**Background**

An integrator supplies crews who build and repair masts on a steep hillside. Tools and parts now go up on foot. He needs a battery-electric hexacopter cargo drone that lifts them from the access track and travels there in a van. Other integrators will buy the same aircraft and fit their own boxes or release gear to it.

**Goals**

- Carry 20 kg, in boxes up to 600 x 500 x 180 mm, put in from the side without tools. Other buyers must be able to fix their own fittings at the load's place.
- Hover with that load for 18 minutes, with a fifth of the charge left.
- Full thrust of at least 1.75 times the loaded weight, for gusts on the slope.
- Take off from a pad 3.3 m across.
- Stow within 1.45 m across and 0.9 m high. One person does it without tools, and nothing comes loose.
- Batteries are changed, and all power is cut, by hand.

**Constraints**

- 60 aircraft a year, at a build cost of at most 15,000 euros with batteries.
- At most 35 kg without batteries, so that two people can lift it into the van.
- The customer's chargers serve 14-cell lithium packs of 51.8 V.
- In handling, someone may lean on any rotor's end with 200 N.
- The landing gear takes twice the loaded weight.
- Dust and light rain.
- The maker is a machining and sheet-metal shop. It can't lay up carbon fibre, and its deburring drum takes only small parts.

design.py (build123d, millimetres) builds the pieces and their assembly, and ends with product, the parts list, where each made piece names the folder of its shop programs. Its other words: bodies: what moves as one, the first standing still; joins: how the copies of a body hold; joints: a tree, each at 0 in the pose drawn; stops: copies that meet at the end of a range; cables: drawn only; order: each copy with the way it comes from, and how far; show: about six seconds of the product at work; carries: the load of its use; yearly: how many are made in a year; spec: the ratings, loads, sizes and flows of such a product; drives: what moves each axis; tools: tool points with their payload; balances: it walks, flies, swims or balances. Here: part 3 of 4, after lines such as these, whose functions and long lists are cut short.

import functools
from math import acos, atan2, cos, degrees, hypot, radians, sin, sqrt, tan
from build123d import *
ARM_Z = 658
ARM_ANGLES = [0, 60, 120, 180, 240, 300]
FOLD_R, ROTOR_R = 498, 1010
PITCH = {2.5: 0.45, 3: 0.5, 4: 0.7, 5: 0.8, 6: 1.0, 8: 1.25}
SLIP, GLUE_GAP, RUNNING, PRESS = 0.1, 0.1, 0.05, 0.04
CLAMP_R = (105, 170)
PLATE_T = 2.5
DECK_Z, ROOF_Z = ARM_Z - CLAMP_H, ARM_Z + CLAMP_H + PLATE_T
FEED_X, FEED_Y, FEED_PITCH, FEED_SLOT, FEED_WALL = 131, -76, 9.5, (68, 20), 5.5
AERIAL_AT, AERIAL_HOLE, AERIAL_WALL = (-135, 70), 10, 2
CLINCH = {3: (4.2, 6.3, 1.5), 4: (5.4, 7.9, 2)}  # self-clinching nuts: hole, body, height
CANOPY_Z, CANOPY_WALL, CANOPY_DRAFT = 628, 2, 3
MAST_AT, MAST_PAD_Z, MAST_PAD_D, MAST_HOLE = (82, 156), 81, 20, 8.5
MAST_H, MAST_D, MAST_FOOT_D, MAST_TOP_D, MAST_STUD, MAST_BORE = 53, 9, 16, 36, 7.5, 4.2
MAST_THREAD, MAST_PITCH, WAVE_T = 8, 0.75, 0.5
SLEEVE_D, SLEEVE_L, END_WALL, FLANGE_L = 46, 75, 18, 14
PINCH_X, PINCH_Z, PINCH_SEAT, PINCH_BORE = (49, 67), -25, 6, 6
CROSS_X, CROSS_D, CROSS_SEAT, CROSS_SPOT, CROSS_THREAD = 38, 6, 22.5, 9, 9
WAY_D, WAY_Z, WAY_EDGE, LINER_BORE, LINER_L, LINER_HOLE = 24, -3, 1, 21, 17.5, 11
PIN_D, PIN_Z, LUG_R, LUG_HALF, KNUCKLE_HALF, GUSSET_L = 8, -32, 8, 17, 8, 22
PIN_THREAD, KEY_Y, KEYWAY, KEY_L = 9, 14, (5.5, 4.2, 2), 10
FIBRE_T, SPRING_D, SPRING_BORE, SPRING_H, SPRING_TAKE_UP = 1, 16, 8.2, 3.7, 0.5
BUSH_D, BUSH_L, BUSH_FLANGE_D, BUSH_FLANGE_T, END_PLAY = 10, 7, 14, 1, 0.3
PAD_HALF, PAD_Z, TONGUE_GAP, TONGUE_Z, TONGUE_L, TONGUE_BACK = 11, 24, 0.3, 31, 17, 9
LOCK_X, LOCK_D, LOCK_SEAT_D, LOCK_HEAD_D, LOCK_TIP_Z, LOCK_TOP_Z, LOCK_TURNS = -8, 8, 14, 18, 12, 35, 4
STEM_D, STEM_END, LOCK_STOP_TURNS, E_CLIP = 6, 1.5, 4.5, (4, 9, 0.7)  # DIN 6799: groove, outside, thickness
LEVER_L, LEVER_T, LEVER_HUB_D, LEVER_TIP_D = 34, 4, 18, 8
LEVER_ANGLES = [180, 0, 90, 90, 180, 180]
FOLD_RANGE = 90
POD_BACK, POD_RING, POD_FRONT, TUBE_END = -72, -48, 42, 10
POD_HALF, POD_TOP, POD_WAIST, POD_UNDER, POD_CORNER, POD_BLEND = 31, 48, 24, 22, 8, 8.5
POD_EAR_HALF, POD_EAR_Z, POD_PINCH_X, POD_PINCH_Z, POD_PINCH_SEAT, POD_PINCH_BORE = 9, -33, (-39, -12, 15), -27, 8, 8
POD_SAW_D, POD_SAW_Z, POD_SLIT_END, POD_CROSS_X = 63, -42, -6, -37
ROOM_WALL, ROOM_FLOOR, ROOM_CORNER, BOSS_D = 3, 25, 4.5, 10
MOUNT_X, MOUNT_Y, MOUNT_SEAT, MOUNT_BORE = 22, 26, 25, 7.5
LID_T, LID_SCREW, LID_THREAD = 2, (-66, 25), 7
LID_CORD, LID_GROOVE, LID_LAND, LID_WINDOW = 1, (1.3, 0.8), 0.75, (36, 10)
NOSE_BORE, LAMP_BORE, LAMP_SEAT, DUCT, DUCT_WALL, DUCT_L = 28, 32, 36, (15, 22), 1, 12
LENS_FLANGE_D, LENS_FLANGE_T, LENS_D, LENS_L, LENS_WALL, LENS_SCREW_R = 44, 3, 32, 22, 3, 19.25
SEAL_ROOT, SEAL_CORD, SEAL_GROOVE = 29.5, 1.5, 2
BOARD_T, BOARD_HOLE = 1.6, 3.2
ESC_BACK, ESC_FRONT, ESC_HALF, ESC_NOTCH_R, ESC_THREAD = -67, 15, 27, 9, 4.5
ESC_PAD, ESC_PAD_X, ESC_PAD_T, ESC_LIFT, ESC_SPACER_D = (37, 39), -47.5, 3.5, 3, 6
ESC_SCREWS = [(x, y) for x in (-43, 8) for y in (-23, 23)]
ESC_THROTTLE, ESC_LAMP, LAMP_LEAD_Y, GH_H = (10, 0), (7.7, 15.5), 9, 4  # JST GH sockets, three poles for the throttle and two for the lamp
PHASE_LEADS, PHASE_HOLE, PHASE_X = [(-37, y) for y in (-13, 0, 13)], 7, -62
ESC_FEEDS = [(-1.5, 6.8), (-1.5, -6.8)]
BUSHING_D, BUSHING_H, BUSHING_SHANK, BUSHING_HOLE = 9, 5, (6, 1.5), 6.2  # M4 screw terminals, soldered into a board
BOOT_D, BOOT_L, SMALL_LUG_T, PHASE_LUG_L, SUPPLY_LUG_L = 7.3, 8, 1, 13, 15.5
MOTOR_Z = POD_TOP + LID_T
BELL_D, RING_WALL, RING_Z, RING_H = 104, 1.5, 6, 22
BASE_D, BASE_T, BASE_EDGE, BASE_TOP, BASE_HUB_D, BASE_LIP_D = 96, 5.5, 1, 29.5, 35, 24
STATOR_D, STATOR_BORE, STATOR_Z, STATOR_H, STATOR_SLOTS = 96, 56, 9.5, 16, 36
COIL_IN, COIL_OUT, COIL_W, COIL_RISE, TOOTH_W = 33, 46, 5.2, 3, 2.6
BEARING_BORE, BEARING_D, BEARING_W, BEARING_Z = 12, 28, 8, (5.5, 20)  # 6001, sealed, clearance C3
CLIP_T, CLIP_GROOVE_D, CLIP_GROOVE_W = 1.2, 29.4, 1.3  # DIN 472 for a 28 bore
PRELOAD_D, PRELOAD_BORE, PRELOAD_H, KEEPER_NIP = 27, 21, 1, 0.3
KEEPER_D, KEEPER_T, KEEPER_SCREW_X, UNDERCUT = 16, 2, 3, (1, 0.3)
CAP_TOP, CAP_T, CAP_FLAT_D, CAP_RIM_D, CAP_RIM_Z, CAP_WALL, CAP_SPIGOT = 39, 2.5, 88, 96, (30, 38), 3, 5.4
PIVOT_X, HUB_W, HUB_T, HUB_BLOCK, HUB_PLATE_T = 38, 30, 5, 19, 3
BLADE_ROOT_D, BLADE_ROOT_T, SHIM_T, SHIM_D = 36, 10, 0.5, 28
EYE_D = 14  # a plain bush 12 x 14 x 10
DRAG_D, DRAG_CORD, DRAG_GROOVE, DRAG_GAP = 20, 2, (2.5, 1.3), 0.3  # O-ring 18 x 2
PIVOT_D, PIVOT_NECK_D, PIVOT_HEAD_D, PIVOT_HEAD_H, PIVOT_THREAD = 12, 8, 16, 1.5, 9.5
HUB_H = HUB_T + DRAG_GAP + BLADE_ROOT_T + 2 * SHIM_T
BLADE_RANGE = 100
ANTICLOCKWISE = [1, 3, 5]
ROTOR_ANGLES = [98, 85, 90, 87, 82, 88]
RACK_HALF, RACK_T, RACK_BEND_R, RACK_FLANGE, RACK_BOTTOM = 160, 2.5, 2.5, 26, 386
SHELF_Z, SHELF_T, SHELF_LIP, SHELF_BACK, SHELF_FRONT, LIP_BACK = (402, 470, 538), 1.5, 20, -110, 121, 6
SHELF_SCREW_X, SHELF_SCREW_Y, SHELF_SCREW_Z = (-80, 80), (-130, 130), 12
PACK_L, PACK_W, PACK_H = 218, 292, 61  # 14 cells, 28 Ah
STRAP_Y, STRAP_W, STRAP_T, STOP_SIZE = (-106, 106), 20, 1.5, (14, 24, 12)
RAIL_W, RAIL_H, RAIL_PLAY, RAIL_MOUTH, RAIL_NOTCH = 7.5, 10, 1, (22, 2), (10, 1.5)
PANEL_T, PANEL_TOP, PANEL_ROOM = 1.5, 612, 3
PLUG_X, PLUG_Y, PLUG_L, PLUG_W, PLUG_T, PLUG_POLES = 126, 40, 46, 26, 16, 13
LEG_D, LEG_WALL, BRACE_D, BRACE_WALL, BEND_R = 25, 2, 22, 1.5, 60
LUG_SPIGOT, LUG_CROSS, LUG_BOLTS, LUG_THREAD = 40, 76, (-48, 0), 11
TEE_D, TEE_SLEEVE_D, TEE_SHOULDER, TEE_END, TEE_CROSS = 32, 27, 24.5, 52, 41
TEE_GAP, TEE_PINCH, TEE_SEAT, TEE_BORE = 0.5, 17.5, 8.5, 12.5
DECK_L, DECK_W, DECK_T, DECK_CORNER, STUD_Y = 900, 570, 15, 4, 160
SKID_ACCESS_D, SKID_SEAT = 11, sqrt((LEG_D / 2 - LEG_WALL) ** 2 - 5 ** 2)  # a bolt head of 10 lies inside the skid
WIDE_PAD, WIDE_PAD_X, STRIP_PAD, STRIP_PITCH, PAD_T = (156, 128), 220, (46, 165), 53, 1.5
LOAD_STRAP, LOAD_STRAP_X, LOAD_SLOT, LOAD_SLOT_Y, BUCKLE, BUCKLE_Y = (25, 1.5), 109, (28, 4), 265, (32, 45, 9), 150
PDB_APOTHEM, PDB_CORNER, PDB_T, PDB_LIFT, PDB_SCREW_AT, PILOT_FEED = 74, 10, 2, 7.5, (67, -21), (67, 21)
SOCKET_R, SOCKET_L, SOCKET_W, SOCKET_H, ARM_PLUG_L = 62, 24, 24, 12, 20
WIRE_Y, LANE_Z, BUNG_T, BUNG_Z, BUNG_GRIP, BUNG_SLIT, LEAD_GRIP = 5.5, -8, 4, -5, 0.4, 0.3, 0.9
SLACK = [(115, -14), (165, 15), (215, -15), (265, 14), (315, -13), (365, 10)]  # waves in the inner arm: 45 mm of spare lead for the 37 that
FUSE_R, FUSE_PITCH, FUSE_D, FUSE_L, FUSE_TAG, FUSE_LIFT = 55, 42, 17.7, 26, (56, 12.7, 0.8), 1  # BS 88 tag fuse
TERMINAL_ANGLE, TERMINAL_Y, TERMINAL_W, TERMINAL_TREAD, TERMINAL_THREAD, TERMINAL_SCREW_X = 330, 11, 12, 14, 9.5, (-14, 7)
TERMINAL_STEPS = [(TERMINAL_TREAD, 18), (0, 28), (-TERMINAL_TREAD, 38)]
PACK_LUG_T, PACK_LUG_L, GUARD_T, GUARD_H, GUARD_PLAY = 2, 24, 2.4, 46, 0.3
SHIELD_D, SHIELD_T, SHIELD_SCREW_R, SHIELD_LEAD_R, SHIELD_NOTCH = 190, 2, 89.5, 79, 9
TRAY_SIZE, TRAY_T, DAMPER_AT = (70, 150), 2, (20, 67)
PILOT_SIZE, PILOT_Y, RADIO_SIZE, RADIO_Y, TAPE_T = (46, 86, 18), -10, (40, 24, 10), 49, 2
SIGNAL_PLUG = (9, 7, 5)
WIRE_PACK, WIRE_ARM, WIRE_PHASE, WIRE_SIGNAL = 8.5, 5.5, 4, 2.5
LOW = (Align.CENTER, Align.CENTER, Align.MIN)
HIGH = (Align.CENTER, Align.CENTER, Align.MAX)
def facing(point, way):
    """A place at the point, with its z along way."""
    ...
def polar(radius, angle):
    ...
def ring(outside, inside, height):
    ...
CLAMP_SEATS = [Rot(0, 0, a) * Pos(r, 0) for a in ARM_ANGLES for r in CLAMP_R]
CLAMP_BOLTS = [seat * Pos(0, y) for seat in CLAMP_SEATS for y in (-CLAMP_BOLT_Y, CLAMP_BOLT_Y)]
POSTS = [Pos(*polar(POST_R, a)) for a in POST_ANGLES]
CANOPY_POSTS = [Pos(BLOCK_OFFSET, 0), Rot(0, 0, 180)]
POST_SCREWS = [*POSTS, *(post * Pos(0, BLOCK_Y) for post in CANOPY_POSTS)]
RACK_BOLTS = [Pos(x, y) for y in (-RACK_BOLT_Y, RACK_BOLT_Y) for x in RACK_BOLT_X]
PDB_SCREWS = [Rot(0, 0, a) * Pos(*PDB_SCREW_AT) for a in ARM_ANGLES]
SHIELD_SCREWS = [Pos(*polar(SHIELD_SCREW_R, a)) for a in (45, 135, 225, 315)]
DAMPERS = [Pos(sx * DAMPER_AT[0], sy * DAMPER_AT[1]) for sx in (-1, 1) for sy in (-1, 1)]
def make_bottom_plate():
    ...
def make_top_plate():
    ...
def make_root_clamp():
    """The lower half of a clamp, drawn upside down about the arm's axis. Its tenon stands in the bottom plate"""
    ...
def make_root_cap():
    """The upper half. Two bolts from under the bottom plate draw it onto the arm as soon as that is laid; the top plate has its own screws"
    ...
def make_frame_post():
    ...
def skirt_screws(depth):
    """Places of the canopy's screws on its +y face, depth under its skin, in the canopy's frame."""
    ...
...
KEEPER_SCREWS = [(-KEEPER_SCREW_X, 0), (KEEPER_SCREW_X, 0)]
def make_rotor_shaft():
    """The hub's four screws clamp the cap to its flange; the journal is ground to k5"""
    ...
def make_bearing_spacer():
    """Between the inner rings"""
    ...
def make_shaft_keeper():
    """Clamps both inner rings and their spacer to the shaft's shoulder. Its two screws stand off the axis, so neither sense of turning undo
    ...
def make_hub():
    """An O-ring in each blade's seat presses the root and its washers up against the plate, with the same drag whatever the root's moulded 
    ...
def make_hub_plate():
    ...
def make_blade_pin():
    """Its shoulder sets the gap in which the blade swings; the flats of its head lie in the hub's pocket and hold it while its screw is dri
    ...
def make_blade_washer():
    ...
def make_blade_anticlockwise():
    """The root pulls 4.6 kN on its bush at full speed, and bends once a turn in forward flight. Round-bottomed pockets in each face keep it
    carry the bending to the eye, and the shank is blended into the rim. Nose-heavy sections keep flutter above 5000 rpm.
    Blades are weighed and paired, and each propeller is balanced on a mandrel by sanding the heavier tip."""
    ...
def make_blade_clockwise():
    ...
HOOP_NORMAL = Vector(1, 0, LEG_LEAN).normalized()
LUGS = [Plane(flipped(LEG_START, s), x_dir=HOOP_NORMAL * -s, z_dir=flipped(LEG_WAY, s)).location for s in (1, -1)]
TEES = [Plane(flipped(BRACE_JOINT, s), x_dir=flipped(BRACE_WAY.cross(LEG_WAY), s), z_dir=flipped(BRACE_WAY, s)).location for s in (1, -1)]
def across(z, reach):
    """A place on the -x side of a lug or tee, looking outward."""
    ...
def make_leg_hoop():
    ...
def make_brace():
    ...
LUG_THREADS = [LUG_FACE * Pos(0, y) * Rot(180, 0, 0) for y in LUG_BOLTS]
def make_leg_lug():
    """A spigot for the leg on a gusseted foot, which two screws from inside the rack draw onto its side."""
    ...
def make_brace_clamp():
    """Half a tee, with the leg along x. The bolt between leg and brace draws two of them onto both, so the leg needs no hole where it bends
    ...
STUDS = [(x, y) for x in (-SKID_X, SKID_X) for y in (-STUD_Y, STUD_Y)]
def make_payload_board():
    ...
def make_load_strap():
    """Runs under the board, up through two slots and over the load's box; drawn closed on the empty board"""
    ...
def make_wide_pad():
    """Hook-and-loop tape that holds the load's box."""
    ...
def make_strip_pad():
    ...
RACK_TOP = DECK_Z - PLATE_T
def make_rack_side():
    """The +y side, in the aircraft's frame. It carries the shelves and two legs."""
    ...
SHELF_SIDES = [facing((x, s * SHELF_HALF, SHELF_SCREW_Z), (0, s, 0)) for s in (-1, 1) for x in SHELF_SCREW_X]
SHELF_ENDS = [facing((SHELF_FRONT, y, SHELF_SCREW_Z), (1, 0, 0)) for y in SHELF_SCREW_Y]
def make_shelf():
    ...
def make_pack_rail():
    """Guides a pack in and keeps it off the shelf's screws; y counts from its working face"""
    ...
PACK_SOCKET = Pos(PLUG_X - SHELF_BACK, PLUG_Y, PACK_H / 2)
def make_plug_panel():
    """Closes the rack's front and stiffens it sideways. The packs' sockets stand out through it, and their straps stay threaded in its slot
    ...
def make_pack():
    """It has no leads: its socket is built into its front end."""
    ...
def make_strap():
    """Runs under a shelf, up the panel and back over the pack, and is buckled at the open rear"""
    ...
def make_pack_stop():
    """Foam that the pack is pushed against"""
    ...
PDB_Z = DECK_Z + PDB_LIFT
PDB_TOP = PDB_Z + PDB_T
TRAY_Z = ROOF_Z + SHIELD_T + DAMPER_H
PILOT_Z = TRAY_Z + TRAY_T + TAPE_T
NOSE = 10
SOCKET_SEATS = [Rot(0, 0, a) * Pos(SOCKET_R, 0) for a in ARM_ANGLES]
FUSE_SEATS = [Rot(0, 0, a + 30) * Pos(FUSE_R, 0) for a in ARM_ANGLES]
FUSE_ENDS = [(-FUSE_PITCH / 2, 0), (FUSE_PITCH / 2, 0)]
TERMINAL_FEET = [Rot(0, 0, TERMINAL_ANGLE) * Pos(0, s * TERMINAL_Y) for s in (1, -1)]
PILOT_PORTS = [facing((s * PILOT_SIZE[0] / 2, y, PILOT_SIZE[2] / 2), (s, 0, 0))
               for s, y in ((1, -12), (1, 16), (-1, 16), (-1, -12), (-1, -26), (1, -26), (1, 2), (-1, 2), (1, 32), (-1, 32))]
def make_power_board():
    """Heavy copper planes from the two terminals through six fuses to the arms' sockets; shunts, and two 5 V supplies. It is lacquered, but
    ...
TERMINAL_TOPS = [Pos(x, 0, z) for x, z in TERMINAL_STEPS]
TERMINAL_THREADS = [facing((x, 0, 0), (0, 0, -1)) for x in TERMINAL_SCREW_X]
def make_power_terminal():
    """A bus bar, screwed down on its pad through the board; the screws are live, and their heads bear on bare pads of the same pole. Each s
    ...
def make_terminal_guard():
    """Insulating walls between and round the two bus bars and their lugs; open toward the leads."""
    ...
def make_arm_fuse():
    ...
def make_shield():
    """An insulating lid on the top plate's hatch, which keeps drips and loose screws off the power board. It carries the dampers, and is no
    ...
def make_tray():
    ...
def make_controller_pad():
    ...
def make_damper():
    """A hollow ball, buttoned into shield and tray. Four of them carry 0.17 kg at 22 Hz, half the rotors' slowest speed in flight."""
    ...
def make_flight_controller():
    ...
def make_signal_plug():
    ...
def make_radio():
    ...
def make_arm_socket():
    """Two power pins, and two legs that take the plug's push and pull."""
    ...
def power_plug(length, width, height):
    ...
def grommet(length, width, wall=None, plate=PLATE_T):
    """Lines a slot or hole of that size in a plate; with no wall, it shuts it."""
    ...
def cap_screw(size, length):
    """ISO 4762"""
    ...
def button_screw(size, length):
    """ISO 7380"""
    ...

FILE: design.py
def set_screw(size, length):
    """ISO 4026"""
    with BuildPart() as screw:
        Cylinder(size / 2, length, align=HIGH)
        with BuildSketch():
            RegularPolygon(size / 4, 6, major_radius=False)
        extrude(amount=-size / 2, mode=Mode.SUBTRACT)
    return screw.part


def hex_nut(size, flats, height, collar=0):
    with BuildPart() as nut:
        with BuildSketch():
            RegularPolygon(flats / 2, 6, major_radius=False)
        extrude(amount=height)
        if collar:
            Cylinder(0.47 * flats, height + collar, align=LOW)
        Hole(size / 2)
    return nut.part


def lock_nut(size):
    """ISO 10511"""
    return hex_nut(size, *{4: (7, 3.2, 1.8), 5: (8, 4.7, 1.5), 6: (10, 5.2, 1.8)}[size])


def clinch_nut(size):
    shank, body, height = CLINCH[size]
    with BuildPart() as nut:
        Cylinder(body / 2, height, align=LOW)
        Cylinder(shank / 2, 0.9, align=HIGH)
        Hole(size / 2)
    return nut.part


def make_circlip():
    with BuildPart() as clip:
        add(ring(CLIP_GROOVE_D, BASE_LIP_D, CLIP_T))
        Box(BEARING_D, 5, 2 * CLIP_T, align=(Align.MIN, Align.CENTER, Align.CENTER), mode=Mode.SUBTRACT)
    return clip.part


def make_lock_clip():
    with BuildPart() as clip:
        add(ring(E_CLIP[1], E_CLIP[0], E_CLIP[2]))
        Box(E_CLIP[1], 0.85 * E_CLIP[0], 2 * E_CLIP[2], align=(Align.MIN, Align.CENTER, Align.CENTER), mode=Mode.SUBTRACT)
    return clip.part


def o_ring(inside, cord):
    with BuildPart() as seal:
        Torus((inside + cord) / 2, cord / 2)
    return seal.part


# ---------------------------------------------------------------- where every copy stands
FLIP = Rot(180, 0, 0)
TWO = [Rot(0, 0, 0), Rot(0, 0, 180)]
ARMS = [Pos(0, 0, ARM_Z) * Rot(0, 0, angle) for angle in ARM_ANGLES]
FOLDS = [arm * Pos(FOLD_R, 0) for arm in ARMS]
LOCKS = [fold * Pos(LOCK_X, 0) * Rot(0, 0, angle) for fold, angle in zip(FOLDS, LEVER_ANGLES)]
PODS = [arm * Pos(ROTOR_R, 0) for arm in ARMS]
MOTORS = [pod * Pos(0, 0, MOTOR_Z) for pod in PODS]
ROTORS = [motor * Rot(0, 0, angle) for motor, angle in zip(MOTORS, ROTOR_ANGLES)]
HUBS = [rotor * Pos(0, 0, CAP_TOP) for rotor in ROTORS]
BLADE_ROOTS = [side * Pos(PIVOT_X, 0) for side in TWO]
BLADES = [root * Pos(0, 0, HUB_H - SHIM_T - BLADE_ROOT_T / 2) for root in BLADE_ROOTS]
CANOPY = Pos(0, 0, CANOPY_Z)
MAST = CANOPY * Pos(*MAST_AT, MAST_PAD_Z)
PILOT = Pos(0, PILOT_Y, PILOT_Z)
SHELVES = [Pos(0, 0, z) for z in SHELF_Z]
ARM_SOCKETS = [Pos(0, 0, PDB_TOP + SOCKET_H / 2) * seat for seat in SOCKET_SEATS]
FUSES = [Pos(0, 0, PDB_TOP + BUSHING_H) * seat for seat in FUSE_SEATS]
PACKS = [shelf * Pos(SHELF_BACK, 0, SHELF_T) for shelf in SHELVES]
TERMINALS = [Pos(0, 0, PDB_TOP) * foot for foot in TERMINAL_FEET]
LUG_SEATS = [lug * thread for lug in LUGS for thread in LUG_THREADS]
LEG_BOLTS = [facing((lug * Pos(0, 0, LUG_CROSS)).position, HOOP_NORMAL) for lug in LUGS]
ESC_TOP = ROOM_FLOOR + ESC_LIFT + BOARD_T
ESC_LUG_Z = ESC_TOP + BUSHING_H


def each(frames, *spots):
    return [frame * spot for frame in frames for spot in spots]


def flat(points, z):
    return [Pos(x, y, z) for x, y in points]


def sideways(x, half, z=0):
    """Two places that look out along -y and +y."""
    return [facing((x, s * half, z), (0, s, 0)) for s in (-1, 1)]


PLACES = {
    "Bottom plate": [Pos(0, 0, RACK_TOP)],
    "Top plate": [Pos(0, 0, ROOF_Z - PLATE_T)],
    "Root clamp": each(CLAMP_SEATS, Pos(0, 0, ARM_Z) * FLIP),
    "Root cap": each(CLAMP_SEATS, Pos(0, 0, ARM_Z)),
    "Clamp bolt": each(CLAMP_BOLTS, Pos(0, 0, RACK_TOP) * FLIP),
    "Roof screw": each(CLAMP_BOLTS, Pos(0, 0, ROOF_Z)),
    "Frame post": each(POSTS, Pos(0, 0, DECK_Z)),
    "Canopy post": each(CANOPY_POSTS, CANOPY),
    "Lower post screw": each(POST_SCREWS, Pos(0, 0, RACK_TOP) * FLIP),
    "Upper post screw": each(POST_SCREWS, Pos(0, 0, ROOF_Z)),
    "Canopy": [CANOPY],
    "Canopy screw": each(each(CANOPY_POSTS, CANOPY), *skirt_screws(0)),
    "Antenna mast": [MAST],
    "Mast backing": [CANOPY],
    "Mast washer": [MAST * Pos(0, 0, -CANOPY_WALL) * FLIP],
    "Mast nut": [MAST * Pos(0, 0, -CANOPY_WALL - WAVE_T) * FLIP],
    "Antenna": [MAST * Pos(0, 0, MAST_H)],
    "Feed grommet": [Pos(FEED_X, FEED_Y, RACK_TOP)],
    "Aerial grommet": [Pos(*AERIAL_AT, RACK_TOP)],
    "Power board": [Pos(0, 0, PDB_Z)],
    "Board standoff": each(PDB_SCREWS, Pos(0, 0, RACK_TOP)),
    "Board screw": each(PDB_SCREWS, Pos(0, 0, PDB_TOP)),
    "Power terminal": TERMINALS,
    "Bus bar screw": each(each(TERMINALS, *TERMINAL_THREADS), Pos(0, 0, PDB_T)),
    "Pack lug": each(TERMINALS, *TERMINAL_TOPS),
    "Pack lug screw": each(each(TERMINALS, *TERMINAL_TOPS), Pos(0, 0, PACK_LUG_T)),
    "Terminal guard": [Pos(0, 0, PDB_TOP) * Rot(0, 0, TERMINAL_ANGLE)],
    "Fuse terminal": each(FUSES, *flat(FUSE_ENDS, -BUSHING_H)),
    "Arm fuse": FUSES,
    "Fuse screw": each(FUSES, *flat(FUSE_ENDS, FUSE_TAG[2])),
    "Arm socket": ARM_SOCKETS,
    "Arm plug": ARM_SOCKETS,
    "Shield": [Pos(0, 0, ROOF_Z)],
    "Shield nut": each(SHIELD_SCREWS, Pos(0, 0, ROOF_Z - PLATE_T) * FLIP),
    "Shield screw": each(SHIELD_SCREWS, Pos(0, 0, ROOF_Z + SHIELD_T)),
    "Damper": each(DAMPERS, Pos(0, 0, ROOF_Z + SHIELD_T)),
    "Tray": [Pos(0, 0, TRAY_Z)],
    "Controller pad": [PILOT * Pos(0, 0, -TAPE_T)],
    "Flight controller": [PILOT],
    "Signal plug": each([PILOT], *PILOT_PORTS),
    "Radio": [Pos(0, RADIO_Y, TRAY_Z + TRAY_T)],
    "Inner arm": ARMS,
    "Inner joint": FOLDS,
    "Inner pinch screw": each(FOLDS, *[sideways(-x, PINCH_SEAT, PINCH_Z)[0] for x in PINCH_X]),
    "Inner cross screw": each(FOLDS, *sideways(-CROSS_X, CROSS_SEAT)),
    "Cross sleeve": each(FOLDS, *[sideways(x, 0)[0] for x in (-CROSS_X, CROSS_X, ROTOR_R - FOLD_R + POD_CROSS_X)]),
    "Joint pin": each(FOLDS, HINGE),
    "Pin key": each(FOLDS, KEY * Pos(0, 0, KEYWAY_FLOOR + 2 * SLIP + KEY_L - FLANGE_L)),
    "Hinge spring": each(FOLDS, sideways(0, LUG_HALF, PIN_Z)[1]),
    "Pin screw": each(FOLDS, sideways(0, LUG_HALF + SPRING_H, PIN_Z)[1]),
    "Inner liner": each(FOLDS, Plane((-END_WALL, 0, WAY_Z), x_dir=(0, 0, 1), z_dir=(1, 0, 0)).location),
    "Outer liner": each(FOLDS, facing((END_WALL, 0, WAY_Z), (-1, 0, 0))),
    "Lock screw": LOCKS,
    "Lock pellet": each(LOCKS, PELLET),
    "Lock clip": each(FOLDS, Pos(LOCK_X, 0, E_GROOVE[0])),
    "Lock lever": each(LOCKS, Pos(0, 0, LOCK_TOP_Z)),
    "Lever screw": each(LOCKS, Pos(0, 0, LOCK_TOP_Z + LEVER_T)),
    "Outer joint": FOLDS,
    "Joint bush": each(FOLDS, *sideways(0, KNUCKLE_HALF, PIN_Z)),
    "Fibre washer": each(FOLDS, *sideways(0, FORK_HALF - FIBRE_T, PIN_Z)),
    "Outer pinch screw": each(FOLDS, *[sideways(x, PINCH_SEAT, PINCH_Z)[0] for x in PINCH_X]),
    "Outer cross screw": each(FOLDS, *sideways(CROSS_X, CROSS_SEAT), *sideways(ROTOR_R - FOLD_R + POD_CROSS_X, CROSS_SEAT)),
    "Outer tube": each(FOLDS, Pos(END_WALL, 0)),
    "Cable clamp": each(PODS, Plane.YZ.offset(TUBE_END).location),
    "Pod housing": PODS,
    "Duct liner": each(PODS, Pos(0, 0, ROOM_FLOOR - DUCT_L)),
    "Pod pinch screw": each(PODS, *[sideways(x, POD_PINCH_SEAT, POD_PINCH_Z)[0] for x in POD_PINCH_X]),
    "Thermal pad": each(PODS, Pos(ESC_PAD_X, 0, ROOM_FLOOR)),
    "Controller spacer": each(PODS, *flat(ESC_SCREWS, ROOM_FLOOR)),
    "Speed controller": each(PODS, Pos(0, 0, ROOM_FLOOR + ESC_LIFT)),
    "Controller terminal": each(PODS, *flat(ESC_TERMINALS, ESC_TOP)),
    "Supply lug": each(PODS, *flat(ESC_FEEDS, ESC_LUG_Z)),
    "Supply screw": each(PODS, *flat(ESC_FEEDS, ESC_LUG_Z + SMALL_LUG_T)),
    "Phase lug": each(PODS, *flat(PHASE_TERMINALS, ESC_LUG_Z)),
    "Phase screw": each(PODS, *flat(PHASE_TERMINALS, ESC_LUG_Z + SMALL_LUG_T)),
    "Controller screw": each(PODS, *flat(ESC_SCREWS, ESC_TOP)),
    "Pod lid": each(PODS, Pos(0, 0, POD_TOP)),
    "Lid seal": each(PODS, Pos(0, 0, POD_TOP - LID_GROOVE[1] + LID_CORD / 2)),
    "Phase boot": each(PODS, *flat(PHASE_LEADS, MOTOR_Z + BASE_T - BOOT_L)),
    "Lid plug": each(PODS, Pos(PHASE_X, 0, POD_TOP)),
    "Lid screw": each(PODS, *flat(LID_SCREWS, MOTOR_Z)),
    "Lamp board": each(PODS, LAMP * Pos(0, 0, LAMP_SEAT - POD_FRONT)),
    "Lamp lens": each(PODS, LAMP),
    "Lens seal": each(PODS, LAMP * Pos(0, 0, SEAL_Z)),
    "Lens screw": each(each(PODS, LAMP), *flat(LENS_SCREWS, LENS_FLANGE_T)),
    "Motor base": MOTORS,
    "Motor screw": each(each(PODS, *flat(MOUNTS, MOUNT_SEAT)), FLIP),
    "Stator": each(MOTORS, Pos(0, 0, STATOR_Z)),
    "Bearing outer ring": each(MOTORS, *[Pos(0, 0, z) for z in BEARING_Z]),
    "Preload washer": each(MOTORS, Pos(0, 0, BEARING_Z[0] - PRELOAD_H)),
    "Circlip": each(MOTORS, Pos(0, 0, CLIP_Z)),
    "Bearing inner ring": each(ROTORS, *[Pos(0, 0, z) for z in BEARING_Z]),
    "Bearing spacer": each(ROTORS, Pos(0, 0, BEARING_Z[0] + BEARING_W)),
    "Rotor shaft": ROTORS,
    "Shaft keeper": each(ROTORS, Pos(0, 0, BEARING_Z[0] - KEEPER_T)),
    "Keeper screw": each(each(ROTORS, *flat(KEEPER_SCREWS, BEARING_Z[0] - KEEPER_T)), FLIP),
    "Rotor cap": ROTORS,
    "Rotor ring": each(ROTORS, Pos(0, 0, RING_Z)),
    "Magnets": each(ROTORS, Pos(0, 0, STATOR_Z)),
    "Hub": HUBS,
    "Hub plate": each(HUBS, Pos(0, 0, HUB_H)),
    "Hub screw": each(HUBS, *flat(HUB_SCREWS, HUB_H + HUB_PLATE_T)),
    "Blade pin": each(HUBS, *BLADE_ROOTS),
    "Blade screw": each(each(HUBS, *BLADE_ROOTS), Pos(0, 0, HUB_H + HUB_PLATE_T)),
    "Drag ring": each(each(HUBS, *BLADE_ROOTS), Pos(0, 0, HUB_T + (DRAG_GAP - DRAG_GROOVE[1]) / 2)),
    "Blade washer": each(each(HUBS, *BLADE_ROOTS), Pos(0, 0, HUB_T + DRAG_GAP), Pos(0, 0, HUB_H - SHIM_T)),
    "Blade bush": each(each(HUBS, *BLADES), Pos(0, 0, -BLADE_ROOT_T / 2)),
    "Blade anticlockwise": each([hub for k, hub in enumerate(HUBS) if k in ANTICLOCKWISE], *BLADES),
    "Blade clockwise": each([hub for k, hub in enumerate(HUBS) if k not in ANTICLOCKWISE], *BLADES),
    "Rack side": TWO,
    "Rack bolt": each(RACK_BOLTS, Pos(0, 0, DECK_Z)),
    "Rack nut": each(RACK_BOLTS, Pos(0, 0, RACK_TOP - RACK_T) * FLIP),
    "Shelf": SHELVES,
    "Shelf nut": each(each(SHELVES, *SHELF_SIDES, *SHELF_ENDS), Pos(0, 0, -SHELF_T) * FLIP),
    "Shelf screw": each(each(SHELVES, *SHELF_SIDES), Pos(0, 0, RACK_T)),
    "Panel screw": each(each(SHELVES, *SHELF_ENDS), Pos(0, 0, PANEL_T)),
    "Plug panel": [Plane.YZ.offset(SHELF_FRONT).location],
    "Pack stop": each(SHELVES, *[Pos(SHELF_FRONT - SHELF_T, y, SHELF_SCREW_Z) * Rot(0, -90, 0) for y in STRAP_Y]),
    "Pack rail": each(SHELVES, *[Pos(0, 0, SHELF_T + RAIL_H / 2) * side * Pos(0, PACK_W / 2 + RAIL_PLAY) for side in (Pos(), FLIP)]),
    "Pack": PACKS,
    "Strap": each(SHELVES, *[Pos(SHELF_BACK, y) for y in STRAP_Y]),
    "Pack plug": each(PACKS, PACK_SOCKET),
    "Leg hoop": TWO,
    "Leg lug": each(TWO, *LUGS),
    "Lug bolt": each(each(TWO, *LUG_SEATS), Pos(0, 0, RACK_T)),
    "Leg bolt": each(each(TWO, *LEG_BOLTS), Pos(0, 0, LEG_D / 2)),
    "Leg nut": each(each(TWO, *LEG_BOLTS), Pos(0, 0, -LEG_D / 2) * FLIP),
    "Brace": TWO,
    "Brace clamp": each(each(TWO, *TEES), Rot(0, 0, 90), Rot(0, 0, -90)),
    "Tee bolt": each(each(TWO, *TEES), across(TEE_PINCH, TEE_SEAT)),
    "Tee nut": each(each(TWO, *TEES), across(TEE_PINCH, -TEE_SEAT) * FLIP),
    "Brace bolt": each(each(TWO, *TEES), across(TEE_CROSS, TEE_SLEEVE_D / 2)),
    "Brace nut": each(each(TWO, *TEES), across(TEE_CROSS, -TEE_SLEEVE_D / 2) * FLIP),
    "Payload board": [Pos(0, 0, LEG_D)],
    "Load strap": [Pos(x, 0, LEG_D) for x in (-LOAD_STRAP_X, LOAD_STRAP_X)],

    "Board bolt": each(flat(STUDS, LEG_D / 2 + SKID_SEAT), FLIP),
    "Board washer": flat(STUDS, LEG_D + DECK_T),
    "Board nut": flat(STUDS, LEG_D + DECK_T + 1.6),
    "Wide pad": each(TWO, Pos(WIDE_PAD_X, 0, LEG_D + DECK_T)),
    "Strip pad": [Pos(k * STRIP_PITCH, 0, LEG_D + DECK_T) for k in (-1, 0, 1)],
}


def placed(name, piece):
    return [place * piece for place in PLACES[name]]


if __name__ == "__main__":
    assembly = Compound(children=[
        *placed("Bottom plate", make_bottom_plate()),  # Bottom plate
        *placed("Top plate", make_top_plate()),  # Top plate
        *placed("Root clamp", make_root_clamp()),  # Root clamp
        *placed("Root cap", make_root_cap()),  # Root cap
        *placed("Clamp bolt", cap_screw(5, 45)),  # Clamp bolt
        *placed("Roof screw", button_screw(5, 12)),  # Roof screw
        *placed("Frame post", make_frame_post()),  # Frame post
        *placed("Canopy post", make_canopy_post()),  # Canopy post
        *placed("Lower post screw", button_screw(4, 10)),  # Lower post screw
        *placed("Upper post screw", button_screw(4, 10)),  # Upper post screw
        *placed("Canopy", make_canopy()),  # Canopy
        *placed("Canopy screw", button_screw(3, 8)),  # Canopy screw
        *placed("Antenna mast", make_antenna_mast()),  # Antenna mast
        *placed("Mast backing", make_mast_backing()),  # Mast backing
        *placed("Mast washer", ring(16, 8.4, WAVE_T)),  # Mast washer
        *placed("Mast nut", hex_nut(MAST_THREAD, 13, 4)),  # Mast nut
        *placed("Antenna", make_antenna()),  # Antenna
        *placed("Feed grommet", grommet(*FEED_SLOT, FEED_WALL)),  # Feed grommet
        *placed("Aerial grommet", grommet(AERIAL_HOLE, AERIAL_HOLE, AERIAL_WALL)),  # Aerial grommet
        *placed("Power board", make_power_board()),  # Power board
        *placed("Board standoff", ring(CLINCH[3][0], 3, PLATE_T + PDB_LIFT)),  # Board standoff
        *placed("Board screw", button_screw(3, 8)),  # Board screw
        *placed("Power terminal", make_power_terminal()),  # Power terminal
        *placed("Bus bar screw", button_screw(4, 10)),  # Bus bar screw
        *placed("Pack lug", ring_lug(5, WIRE_PACK, PACK_LUG_L, PACK_LUG_T)),  # Pack lug
        *placed("Pack lug screw", button_screw(5, 10)),  # Pack lug screw
        *placed("Terminal guard", make_terminal_guard()),  # Terminal guard
        *placed("Fuse terminal", make_screw_terminal()),  # Fuse terminal
        *placed("Arm fuse", make_arm_fuse()),  # Arm fuse
        *placed("Fuse screw", button_screw(4, 6)),  # Fuse screw
        *placed("Arm socket", make_arm_socket()),  # Arm socket
        *placed("Arm plug", power_plug(ARM_PLUG_L, SOCKET_W, SOCKET_H)),  # Arm plug
        *placed("Shield", make_shield()),  # Shield
        *placed("Shield nut", clinch_nut(3)),  # Shield nut
        *placed("Shield screw", button_screw(3, 8)),  # Shield screw
        *placed("Damper", make_damper()),  # Damper
        *placed("Tray", make_tray()),  # Tray
        *placed("Controller pad", make_controller_pad()),  # Controller pad
        *placed("Flight controller", make_flight_controller()),  # Flight controller
        *placed("Signal plug", make_signal_plug()),  # Signal plug
        *placed("Radio", make_radio()),  # Radio
        *placed("Inner arm", make_inner_arm()),  # Inner arm
        *placed("Inner joint", make_inner_joint()),  # Inner joint
        *placed("Inner pinch screw", cap_screw(3, 16)),  # Inner pinch screw
        *placed("Inner cross screw", button_screw(4, 8)),  # Inner cross screw
        *placed("Cross sleeve", make_cross_sleeve()),  # Cross sleeve
        *placed("Joint pin", make_joint_pin()),  # Joint pin
        *placed("Pin key", set_screw(4, KEY_L)),  # Pin key
        *placed("Hinge spring", ring(SPRING_D, SPRING_BORE, SPRING_H)),  # Hinge spring
        *placed("Pin screw", button_screw(5, 8)),  # Pin screw
        *placed("Inner liner", make_inner_liner()),  # Inner liner
        *placed("Outer liner", ring(WAY_D + 2 * SLIP, LINER_BORE, LINER_L)),  # Outer liner
        *placed("Lock screw", make_lock_screw()),  # Lock screw
        *placed("Lock pellet", make_lock_pellet()),  # Lock pellet
        *placed("Lock clip", make_lock_clip()),  # Lock clip
        *placed("Lock lever", make_lock_lever()),  # Lock lever
        *placed("Lever screw", button_screw(4, 6)),  # Lever screw
        *placed("Outer joint", make_outer_joint()),  # Outer joint
        *placed("Joint bush", make_joint_bush()),  # Joint bush
        *placed("Fibre washer", ring(BUSH_FLANGE_D, SPRING_BORE, FIBRE_T)),  # Fibre washer
        *placed("Outer pinch screw", cap_screw(3, 16)),  # Outer pinch screw
        *placed("Outer cross screw", button_screw(4, 8)),  # Outer cross screw
        *placed("Outer tube", make_outer_tube()),  # Outer tube
        *placed("Cable clamp", make_cable_clamp()),  # Cable clamp
        *placed("Pod housing", make_pod_housing()),  # Pod housing
        *placed("Duct liner", make_duct_liner()),  # Duct liner
        *placed("Pod pinch screw", cap_screw(4, 16)),  # Pod pinch screw
        *placed("Thermal pad", make_thermal_pad()),  # Thermal pad
        *placed("Controller spacer", ring(ESC_SPACER_D, BOARD_HOLE, ESC_LIFT)),  # Controller spacer
        *placed("Speed controller", make_speed_controller()),  # Speed controller
        *placed("Controller terminal", make_screw_terminal()),  # Controller terminal
        *placed("Supply lug", ring_lug(4, WIRE_ARM, SUPPLY_LUG_L, SMALL_LUG_T)),  # Supply lug
        *placed("Supply screw", button_screw(4, 6)),  # Supply screw
        *placed("Phase lug", ring_lug(4, WIRE_PHASE, PHASE_LUG_L, SMALL_LUG_T)),  # Phase lug
        *placed("Phase screw", button_screw(4, 6)),  # Phase screw
        *placed("Controller screw", button_screw(3, 8)),  # Controller screw
        *placed("Pod lid", make_pod_lid()),  # Pod lid
        *placed("Lid seal", make_lid_seal()),  # Lid seal
        *placed("Phase boot", ring(BOOT_D, WIRE_PHASE, BOOT_L)),  # Phase boot
        *placed("Lid plug", grommet(*LID_WINDOW, plate=LID_T)),  # Lid plug
        *placed("Lid screw", button_screw(3, 8)),  # Lid screw
        *placed("Lamp board", make_lamp_board()),  # Lamp board
        *placed("Lamp lens", make_lamp_lens()),  # Lamp lens
        *placed("Lens seal", o_ring(SEAL_ROOT, SEAL_CORD)),  # Lens seal
        *placed("Lens screw", cap_screw(2.5, 8)),  # Lens screw
        *placed("Motor base", make_motor_base()),  # Motor base
        *placed("Motor screw", cap_screw(4, 30)),  # Motor screw
        *placed("Stator", make_stator()),  # Stator
        *placed("Bearing outer ring", ring(BEARING_D, 17.7, BEARING_W)),  # Bearing outer ring
        *placed("Bearing spacer", make_bearing_spacer()),  # Bearing spacer
        *placed("Preload washer", ring(PRELOAD_D, PRELOAD_BORE, PRELOAD_H)),  # Preload washer
        *placed("Circlip", make_circlip()),  # Circlip
        *placed("Bearing inner ring", ring(17.1, BEARING_BORE, BEARING_W)),  # Bearing inner ring
        *placed("Rotor shaft", make_rotor_shaft()),  # Rotor shaft
        *placed("Shaft keeper", make_shaft_keeper()),  # Shaft keeper
        *placed("Keeper screw", button_screw(3, 8)),  # Keeper screw
        *placed("Rotor cap", make_rotor_cap()),  # Rotor cap
        *placed("Rotor ring", make_rotor_ring()),  # Rotor ring
        *placed("Magnets", make_magnets()),  # Magnets
        *placed("Hub", make_hub()),  # Hub
        *placed("Hub plate", make_hub_plate()),  # Hub plate
        *placed("Hub screw", button_screw(4, 28)),  # Hub screw
        *placed("Blade pin", make_blade_pin()),  # Blade pin
        *placed("Blade screw", button_screw(5, 8)),  # Blade screw
        *placed("Drag ring", o_ring(DRAG_D - DRAG_CORD, DRAG_CORD)),  # Drag ring
        *placed("Blade washer", make_blade_washer()),  # Blade washer
        *placed("Blade bush", ring(EYE_D, PIVOT_D, BLADE_ROOT_T)),  # Blade bush
        *placed("Blade anticlockwise", make_blade_anticlockwise()),  # Blade anticlockwise
        *placed("Blade clockwise", make_blade_clockwise()),  # Blade clockwise
        *placed("Rack side", make_rack_side()),  # Rack side
        *placed("Rack bolt", button_screw(5, 12)),  # Rack bolt
        *placed("Rack nut", lock_nut(5)),  # Rack nut
        *placed("Shelf", make_shelf()),  # Shelf
        *placed("Shelf nut", clinch_nut(4)),  # Shelf nut
        *placed("Shelf screw", button_screw(4, 6)),  # Shelf screw
        *placed("Panel screw", button_screw(4, 6)),  # Panel screw
        *placed("Plug panel", make_plug_panel()),  # Plug panel
        *placed("Pack stop", make_pack_stop()),  # Pack stop
        *placed("Pack rail", make_pack_rail()),  # Pack rail
        *placed("Pack", make_pack()),  # Pack
        *placed("Strap", make_strap()),  # Strap
        *placed("Pack plug", power_plug(PLUG_T, PLUG_L, PLUG_W)),  # Pack plug
        *placed("Leg hoop", make_leg_hoop()),  # Leg hoop
        *placed("Leg lug", make_leg_lug()),  # Leg lug
        *placed("Lug bolt", button_screw(6, 12)),  # Lug bolt
        *placed("Leg bolt", button_screw(5, 35)),  # Leg bolt
        *placed("Leg nut", lock_nut(5)),  # Leg nut
        *placed("Brace", make_brace()),  # Brace
        *placed("Brace clamp", make_brace_clamp()),  # Brace clamp
        *placed("Tee bolt", button_screw(5, 25)),  # Tee bolt
        *placed("Tee nut", lock_nut(5)),  # Tee nut
        *placed("Brace bolt", button_screw(4, 35)),  # Brace bolt
        *placed("Brace nut", lock_nut(4)),  # Brace nut
        *placed("Payload board", make_payload_board()),  # Payload board
        *placed("Load strap", make_load_strap()),  # Load strap
        *placed("Board bolt", cap_screw(6, 45)),  # Board bolt
        *placed("Board washer", ring(18, 6.4, 1.6)),  # Board washer
        *placed("Board nut", lock_nut(6)),  # Board nut
        *placed("Wide pad", make_wide_pad()),  # Wide pad
        *placed("Strip pad", make_strip_pad()),  # Strip pad
    ])


# ---------------------------------------------------------------- the product
def copies(name, k=0, of=1):
    """The names of a piece's copies; with k and of, its k-th share (one arm's of six, one shelf's of three)."""
    count = len(PLACES[name]) // of
    return [f"{name}-{k * count + n + 1}" for n in range(count)]


def of_arm(k, *names):
    return [copy for name in names for copy in copies(name, k, len(ARMS))]


def blades_of(k):
    return copies("Blade anticlockwise" if k in ANTICLOCKWISE else "Blade clockwise", k // 2, 3)


def point(frame, *local):
    return [round(v, 4) for v in (frame * Pos(*local)).position]


def way(frame, *local):
    return [round(v, 6) for v in (frame * Pos(*local)).position - frame.position]


def place_of(copy):
    name, _, number = copy.rpartition("-")
    return PLACES[name][int(number) - 1]


UP, DOWN, OUT, IN = (0, 0, 1), (0, 0, -1), (1, 0, 0), (-1, 0, 0)


def put(names, travel, local=UP):
    """Steps that bring copies in along one of their own axes; those that come the same way share a step."""
    steps = {}
    for copy in names:
        steps.setdefault(tuple(round(v, 5) + 0.0 for v in way(place_of(copy), *local)), []).append(copy)
    return [{"put": group, "from": list(side), "travel": travel} for side, group in steps.items()]


def group(name, first, *steps):
    return [{"group": name, "steps": [{"put": [first]}, *[step for some in steps for step in some]]}]


def bring(name, side, travel):
    return [{"put": ["@" + name], "from": list(side), "travel": travel}]


def arm_steps(k):
    """An arm is built aside and its leads are drawn through from the root, lugs first; it is then laid in its clamps and bolted."""
    one = lambda name, n=0: of_arm(k, name)[n]
    some = lambda *names: of_arm(k, *names)
    bearing = lambda n: [{"put": [one("Bearing outer ring", n), one("Bearing inner ring", n)], "from": DOWN, "travel": 35}]
    outward, n = way(ARMS[k], *OUT), k + 1
    return [
        *group(f"bell {n}", one("Rotor cap"), put(some("Rotor shaft"), 20, DOWN), put(some("Rotor ring"), 15, DOWN), put(some("Magnets"), 30, DOWN)),
        # A tube from below backs the upper inner ring while the shaft is pressed in; the lower bearing is then pressed on by its inner ring.
        *group(f"motor {n}", one("Motor base"), bearing(1), put(some("Stator"), 35), bring(f"bell {n}", UP, 40), put(some("Bearing spacer"), 30, DOWN), bearing(0),
               put(some("Preload washer"), 15, DOWN), put(some("Circlip"), 15, DOWN), put(some("Shaft keeper"), 15, DOWN), put(some("Keeper screw"), 20),
               put(some("Pod lid"), 10, DOWN), put(some("Phase boot"), 15, DOWN)),
        *group(f"lens {n}", one("Lamp lens"), put(some("Lens seal"), 10, DOWN)),
        *group(f"controller {n}", one("Speed controller"), put(some("Controller terminal"), 10)),
        *group(f"pod {n}", one("Pod housing"), put(some("Cable clamp"), 100, DOWN), put(some("Duct liner"), 40), put(some("Thermal pad"), 30), put(some("Controller spacer"), 30),
               bring(f"controller {n}", UP, 30), put(some("Controller screw"), 35), put(some("Lamp board"), 20), bring(f"lens {n}", outward, 25), put(some("Lens screw"), 30)),
        *group(f"knuckle {n}", one("Outer joint"), put(some("Joint bush"), 25), put(some("Fibre washer"), 20), put(some("Outer liner"), 40)),
        *group(f"lock {n}", one("Lock screw"), put(some("Lock pellet"), 12), put(some("Lock lever"), 10), put(some("Lever screw"), 15)),
        *group(f"arm {n}", one("Inner joint"), put(some("Inner liner"), 30), bring(f"knuckle {n}", outward, 40),
               put(some("Joint pin"), 50), put(some("Pin key"), 12), put(some("Hinge spring"), 15), put(some("Pin screw"), 20), bring(f"lock {n}", UP, 35), put(some("Lock clip"), 75, IN),
               put(some("Inner arm"), 70, IN), put(some("Outer tube"), 70, OUT), bring(f"pod {n}", outward, 100), put(some("Cross sleeve"), 60),
               put(some("Inner cross screw", "Outer cross screw"), 20), put(some("Inner pinch screw", "Outer pinch screw", "Pod pinch screw"), 40),
               put(some("Supply lug", "Phase lug"), 20), put(some("Supply screw"), 25), put(some("Lid seal"), 10), bring(f"motor {n}", UP, 30),
               put(some("Motor screw"), 90), put(some("Lid screw"), 15), put(some("Phase screw"), 25), put(some("Lid plug"), 10)),
        *put(some("Root clamp"), 70, DOWN), *bring(f"arm {n}", UP, 120), *put(some("Root cap"), 40), *put(some("Clamp bolt"), 50)]


def propeller_steps(k):
    washers, blades = of_arm(k, "Blade washer"), [f"blade {k + 1}{letter}" for letter in "ab"]
    return [*[step for name, blade, bush in zip(blades, blades_of(k), of_arm(k, "Blade bush")) for step in group(name, blade, put([bush], 15))],
            *group(f"propeller {k + 1}", of_arm(k, "Hub")[0], put(of_arm(k, "Blade pin"), 25, DOWN), put(of_arm(k, "Drag ring"), 20), put(washers[::2], 20),
                   *[bring(name, UP, 20) for name in blades], put(washers[1::2], 15), put(of_arm(k, "Hub plate"), 10), put(of_arm(k, "Blade screw"), 15)),
            *bring(f"propeller {k + 1}", UP, 30), *put(of_arm(k, "Hub screw"), 30)]


def gear_steps(k):
    """A hoop with its lugs and its brace."""
    some, side = lambda name: copies(name, k, 2), TWO[k]
    shells = some("Brace clamp")
    return [*group(f"brace {k + 1}", some("Brace")[0], put(shells[::2], 20, (0, 1, 0)), put(some("Brace bolt"), 45)),
            *group(f"gear {k + 1}", some("Leg hoop")[0], put(some("Leg lug"), 50, DOWN), put(some("Leg bolt"), 45), put(some("Leg nut"), 15), bring(f"brace {k + 1}", way(side, *IN), 120),
                   put(shells[1::2], 25, (0, 1, 0)), put(some("Tee bolt"), 35), put(some("Tee nut") + some("Brace nut"), 15)),
            *bring(f"gear {k + 1}", way(side, *OUT), 80), *put(some("Lug bolt"), 20)]


def shelf_steps(k):
    return [*group(f"shelf {k + 1}", copies("Shelf")[k], put(copies("Shelf nut", k, 3), 10), put(copies("Pack stop", k, 3), 10),
                   *[put([rail], 15, (0, -1, 0)) for rail in copies("Pack rail", k, 3)]),
            *bring(f"shelf {k + 1}", OUT, 280), *put(copies("Shelf screw", k, 3), 15)]


SIX = range(len(ARMS))
ORDER = [
    {"put": ["Bottom plate-1"]}, *put(copies("Board standoff"), 15, DOWN), *put(["Feed grommet-1", "Aerial grommet-1"], 10),
    *put(copies("Frame post") + copies("Canopy post"), 10), *put(copies("Lower post screw"), 15),
    *put(copies("Rack side"), 20, DOWN), *put(copies("Rack bolt"), 70), *put(copies("Rack nut"), 12),
    *group("power board", "Power board-1", put(copies("Arm socket") + copies("Fuse terminal"), 20), put(copies("Power terminal"), 20), put(copies("Bus bar screw"), 15),
           put(["Terminal guard-1"], 50), put(copies("Arm fuse"), 20), put(copies("Fuse screw"), 20)),
    *bring("power board", UP, 70), *put(copies("Board screw"), 60),
    *[step for lugs in (0, 1, 2) for step in (*put(copies("Pack lug")[lugs::3], 40), *put(copies("Pack lug screw")[lugs::3], 40))],
    *[step for k in (0, 3, 1, 4, 2, 5) for step in arm_steps(k)],
    *[{"put": [plug], "path": [way(place_of(plug), NOSE + 2, 0, 0), [0, 0, 70]]} for plug in copies("Arm plug")],
    *group("roof", "Top plate-1", put(copies("Shield nut"), 10)), *bring("roof", UP, 20), *put(copies("Upper post screw") + copies("Roof screw"), 15),
    *[step for k in range(3) for step in shelf_steps(k)], *gear_steps(0), *gear_steps(1),
    *group("payload board", "Payload board-1", put(copies("Wide pad") + copies("Strip pad"), 10)), *bring("payload board", OUT, 1000),
    *put(copies("Board bolt"), 75), *put(copies("Board washer"), 35), *put(copies("Board nut"), 35), {"put": copies("Load strap"), "in_place": "wound"},
    *group("tray", "Shield-1", put(copies("Damper"), 15), put(["Tray-1"], 10), put(["Controller pad-1", "Radio-1"], 10), put(["Flight controller-1"], 10)), *bring("tray", UP, 20),
    *put(copies("Shield screw"), 15), *put(copies("Signal plug"), 10),
    *group("canopy", "Canopy-1", put(["Mast backing-1"], 90, DOWN), put(["Antenna mast-1"], 20), put(["Mast washer-1"], 90), put(["Mast nut-1"], 90), put(["Antenna-1"], 10)),
    *bring("canopy", UP, 120), *put(copies("Canopy screw"), 15),
    *put(["Plug panel-1"], 40), *put(copies("Panel screw"), 15),
    *put(copies("Pack"), 280, IN), {"put": copies("Strap"), "in_place": "wound"}, *put(copies("Pack plug"), 20, OUT),
    *[step for k in SIX for step in propeller_steps(k)]]


def paired(first, second, how):
    """Joins each copy of the first piece to the copy of the second that it sits in."""
    share = len(first) // len(second)
    return [[copy, second[n // share], how] for n, copy in enumerate(first)]


JOINS = [join for first, second, how in [
    ("Board standoff", "Bottom plate", "press"), ("Shield nut", "Top plate", "press"), ("Shelf nut", "Shelf", "press"),
    ("Joint bush", "Outer joint", "press"), ("Bearing inner ring", "Rotor shaft", "press"),
    ("Rotor shaft", "Rotor cap", "press"), ("Cable clamp", "Pod housing", "press"), ("Phase boot", "Motor base", "press"),
    ("Lock pellet", "Lock screw", "press"), ("Inner liner", "Inner joint", "press"), ("Outer liner", "Outer joint", "press"), ("Duct liner", "Pod housing", "press"),
    # Plugs hold by their sprung contacts, the signal plugs by a latch, and all come out by hand
    ("Arm plug", "Arm socket", "press"), ("Pack plug", "Pack", "press"), ("Signal plug", "Flight controller", "press"),
    ("Stator", "Motor base", "glue"), ("Magnets", "Rotor ring", "glue"), ("Rotor ring", "Rotor cap", "glue"), ("Lamp board", "Pod housing", "glue"), ("Mast backing", "Canopy", "glue"),
    ("Fibre washer", "Joint bush", "glue"), ("Terminal guard", "Power board", "glue"), ("Pack rail", "Shelf", "glue"),
    # These stick by adhesive tape or a self-adhesive back
    ("Antenna", "Antenna mast", "glue"), ("Pack stop", "Shelf", "glue"), ("Wide pad", "Payload board", "glue"), ("Strip pad", "Payload board", "glue"),
    ("Controller pad", "Tray", "glue"), ("Flight controller", "Controller pad", "glue"), ("Radio", "Tray", "glue"), ("Thermal pad", "Pod housing", "glue"),
    ("Arm socket", "Power board", "solder"), ("Fuse terminal", "Power board", "solder"), ("Controller terminal", "Speed controller", "solder"),
    ("Root clamp", "Inner arm", "clamp"), ("Root cap", "Inner arm", "clamp"), ("Inner joint", "Inner arm", "clamp"), ("Outer joint", "Outer tube", "clamp"), ("Pod housing", "Outer tube", "clamp"),
    # A pack's strap is drawn through its buckle and closed on itself by hook and loop; a load strap is held by its cam buckle
    ("Strap", "Pack", "tie"), ("Strap", "Shelf", "tie"), ("Load strap", "Payload board", "tie")] for join in paired(copies(first), copies(second), how)]
JOINS += paired(copies("Bearing outer ring")[1::2], copies("Motor base"), "glue") + paired(copies("Blade bush"), [blade for k in SIX for blade in blades_of(k)], "glue")

BODIES, JOINTS, STOPS = {"frame": ["Bottom plate-1"]}, [], []
for k in SIX:
    n = k + 1
    BODIES[f"lock {n}"] = of_arm(k, "Lock screw", "Lock pellet", "Lock clip", "Lock lever", "Lever screw")
    BODIES[f"arm {n}"] = of_arm(k, "Cross sleeve")[1:] + of_arm(
        k, "Outer joint", "Joint bush", "Fibre washer", "Outer pinch screw", "Outer cross screw", "Outer liner", "Outer tube", "Cable clamp", "Pod housing", "Pod pinch screw",
        "Duct liner", "Thermal pad", "Controller spacer", "Speed controller", "Controller terminal", "Supply lug", "Supply screw", "Phase lug", "Phase screw", "Controller screw",
        "Lid seal", "Pod lid", "Lid screw", "Lid plug", "Phase boot", "Lamp board", "Lamp lens", "Lens seal", "Lens screw", "Motor base", "Motor screw", "Stator",
        "Bearing outer ring", "Preload washer", "Circlip")
    BODIES[f"rotor {n}"] = of_arm(k, "Bearing inner ring", "Bearing spacer", "Rotor shaft", "Shaft keeper", "Keeper screw", "Rotor cap", "Rotor ring", "Magnets", "Hub", "Hub plate",
                                  "Hub screw", "Blade pin", "Blade screw", "Drag ring", "Blade washer")
    JOINTS += [{"name": f"lock {n}", "type": "screw", "on": "frame", "moves": f"lock {n}", "at": point(LOCKS[k], 0, 0, PAD_Z), "axis": UP, "pitch": PITCH[LOCK_D],
                "range": [0, 360 * LOCK_STOP_TURNS]},
               {"name": f"fold {n}", "type": "hinge", "on": "frame", "moves": f"arm {n}", "at": point(FOLDS[k], 0, 0, PIN_Z), "axis": way(FOLDS[k], 0, 1, 0), "range": [0, FOLD_RANGE],
                "after": {f"lock {n}": 360 * LOCK_TURNS}, "holds_by": [of_arm(k, "Fibre washer")[1], *of_arm(k, "Inner joint")]},
               {"name": f"rotor {n}", "type": "hinge", "on": f"arm {n}", "moves": f"rotor {n}", "at": point(MOTORS[k], 0, 0, BEARING_TOP), "axis": UP}]
    STOPS += [{"joint": f"fold {n}", "at": at, "between": of_arm(k, "Outer joint", "Inner joint")} for at in (0, FOLD_RANGE)]
    STOPS.append({"joint": f"lock {n}", "at": 360 * LOCK_STOP_TURNS, "between": of_arm(k, "Lock clip", "Inner joint")})
    for letter, blade, bush, washer in zip("ab", blades_of(k), of_arm(k, "Blade bush"), of_arm(k, "Blade washer")[::2]):
        BODIES[f"blade {n}{letter}"] = [blade, bush]
        JOINTS.append({"name": f"blade {n}{letter}", "type": "hinge", "on": f"rotor {n}", "moves": f"blade {n}{letter}", "at": point(place_of(blade), 0, 0, 0), "axis": UP,
                       "range": [-BLADE_RANGE, BLADE_RANGE], "holds_by": [washer, blade]})


def cable(d, colour, *runs):
    """Each run is a body, a frame, and the (point, heading) pairs that the cable passes in that frame."""
    return {"d": d, "finish": f"{colour} rubber", "through": [[body, point(frame, *at), way(frame, *Vector(heading).normalized())] for body, frame, stations in runs for at, heading in stations]}


HERE = Pos()
PORT_OUT = SIGNAL_PLUG[1] - 3


def along_arm(k, y, *ending):
    """Through both tubes, under the cross sleeves and through the bung; the ending leads up the duct to the controller."""
    inner = [((r, y, z), OUT) for r, z in (*SLACK, (FOLD_R - SLEEVE_L, LANE_Z), (FOLD_R - END_WALL, LANE_Z))]
    outer = [((r, y, LANE_Z), OUT) for r in (FOLD_R + END_WALL, ROTOR_R + POD_CROSS_X + CROSS_D)]
    pod = [((TUBE_END, y, BUNG_Z), OUT), ((TUBE_END + BUNG_T, y, BUNG_Z), OUT), *ending]
    return [("frame", ARMS[k], inner), (f"arm {k + 1}", ARMS[k], outer), (f"arm {k + 1}", PODS[k], pod)]


def from_port(number, k, y=0):
    """From a socket of the flight controller, past the tray's edge, and down through the shield's notch toward arm k."""
    port, notch = PILOT * PILOT_PORTS[number], Vector(point(ARMS[k], SHIELD_LEAD_R, y, ROOF_Z - ARM_Z))
    side = way(port, *UP)[0]
    beside = (side * (TRAY_SIZE[0] / 2 + 17), (port.position.Y + notch.Y) / 2, port.position.Z)
    return [("frame", port, [((0, 0, PORT_OUT), UP)]), ("frame", HERE, [(beside, (notch.X - port.position.X, notch.Y - port.position.Y, 0)), (notch, DOWN)])]


def arm_cables(k):
    body, free, leads = f"arm {k + 1}", TUBE_END + BUNG_T, []
    turn, end = 3 * WIRE_ARM, ESC_LUG_Z + barrel_z(WIRE_ARM)
    for colour, y, (lug_x, lug_y) in zip(("red", "black"), (WIRE_Y, -WIRE_Y), ESC_FEEDS):
        ending = [((free + turn, y, BUNG_Z + turn), UP), ((free + turn, y, end - turn), UP), ((lug_x + SUPPLY_LUG_L, lug_y, end), IN)]
        leads.append(cable(WIRE_ARM, colour, ("frame", ARM_SOCKETS[k], [((ARM_PLUG_L, y, 0), OUT)]), *along_arm(k, y, *ending)))
    turn, (x, y), socket = 3 * WIRE_SIGNAL, ESC_THROTTLE, ESC_TOP + GH_H
    ending = [((x + 2 * turn, y, BUNG_Z + x + 2 * turn - free), UP), ((x + 2 * turn, y, socket + 2), UP), ((x + turn, y, socket + 2 + turn), IN), ((x, y, socket + 2), DOWN), ((x, y, socket), DOWN)]
    leads.append(cable(WIRE_SIGNAL, "white", *from_port(k, k), *along_arm(k, 0, *ending)))
    turn, end = 3 * WIRE_PHASE, ESC_LUG_Z + barrel_z(WIRE_PHASE)
    leads += [cable(WIRE_PHASE, "black", (body, PODS[k], [((PHASE_X + PHASE_LUG_L, y, end), OUT), ((x, y, end + turn), UP), ((x, y, MOTOR_Z + STATOR_Z - COIL_RISE), UP)])) for x, y in PHASE_LEADS]
    return [*leads, cable(1.5, "grey", (body, PODS[k], [((*ESC_LAMP, socket), UP), ((ESC_FRONT - 2, LAMP_LEAD_Y, POD_TOP - 3), (1, -1, 0)), ((ESC_FRONT + 7.5, 2.5, socket), DOWN),
                                                        ((ESC_FRONT + 7.5, 2.5, 12), DOWN), ((LAMP_SEAT, LAMP_LEAD_Y, 0), OUT)]))]


def pack_cables(k):
    """From a plug, in a loop that lets it be pulled, up through the bottom plate to the lugs on the bus bars."""
    x, y, turn, leads = PLUG_X + PLUG_T / 2, PLUG_Y + PLUG_L / 2, 3.2 * WIRE_PACK, []
    step_x, step_z = TERMINAL_STEPS[2 - k]
    for n, (colour, s) in enumerate((("red", 1), ("black", -1))):
        pole, lane, z = PACKS[k].position.Z + (PACK_H + s * PLUG_POLES) / 2, FEED_Y + (2.5 - 2 * (2 - k) - n) * FEED_PITCH, step_z + barrel_z(WIRE_PACK)
        out, drop = polar(turn, 60)
        loop = [((x, y, pole), (0, 1, 0)), ((x, y + 20, pole), (0, 1, 0)), ((x + out, y + 20 + turn, pole - drop), (out, 0, -drop)), ((x + 2 * out, y + 20, pole - 2 * drop), (0, -1, 0))]
        leads.append(cable(WIRE_PACK, colour, ("frame", HERE, [*loop, ((x + out + 4, -15, pole - 2 * drop), (-0.3, -1, 0)), ((FEED_X, lane, pole + 20), UP), ((FEED_X, lane, RACK_TOP), UP)]),
                           ("frame", TERMINALS[n], [((CLAMP_R[0] + 4, s * (FEED_PITCH / 2 - TERMINAL_Y), z), IN), ((step_x + PACK_LUG_L, 0, z), IN)])))
    return leads


def port_cable(number, *stations):
    return cable(WIRE_SIGNAL, "grey", ("frame", PILOT * PILOT_PORTS[number], [((0, 0, PORT_OUT), UP)]), ("frame", HERE, stations))
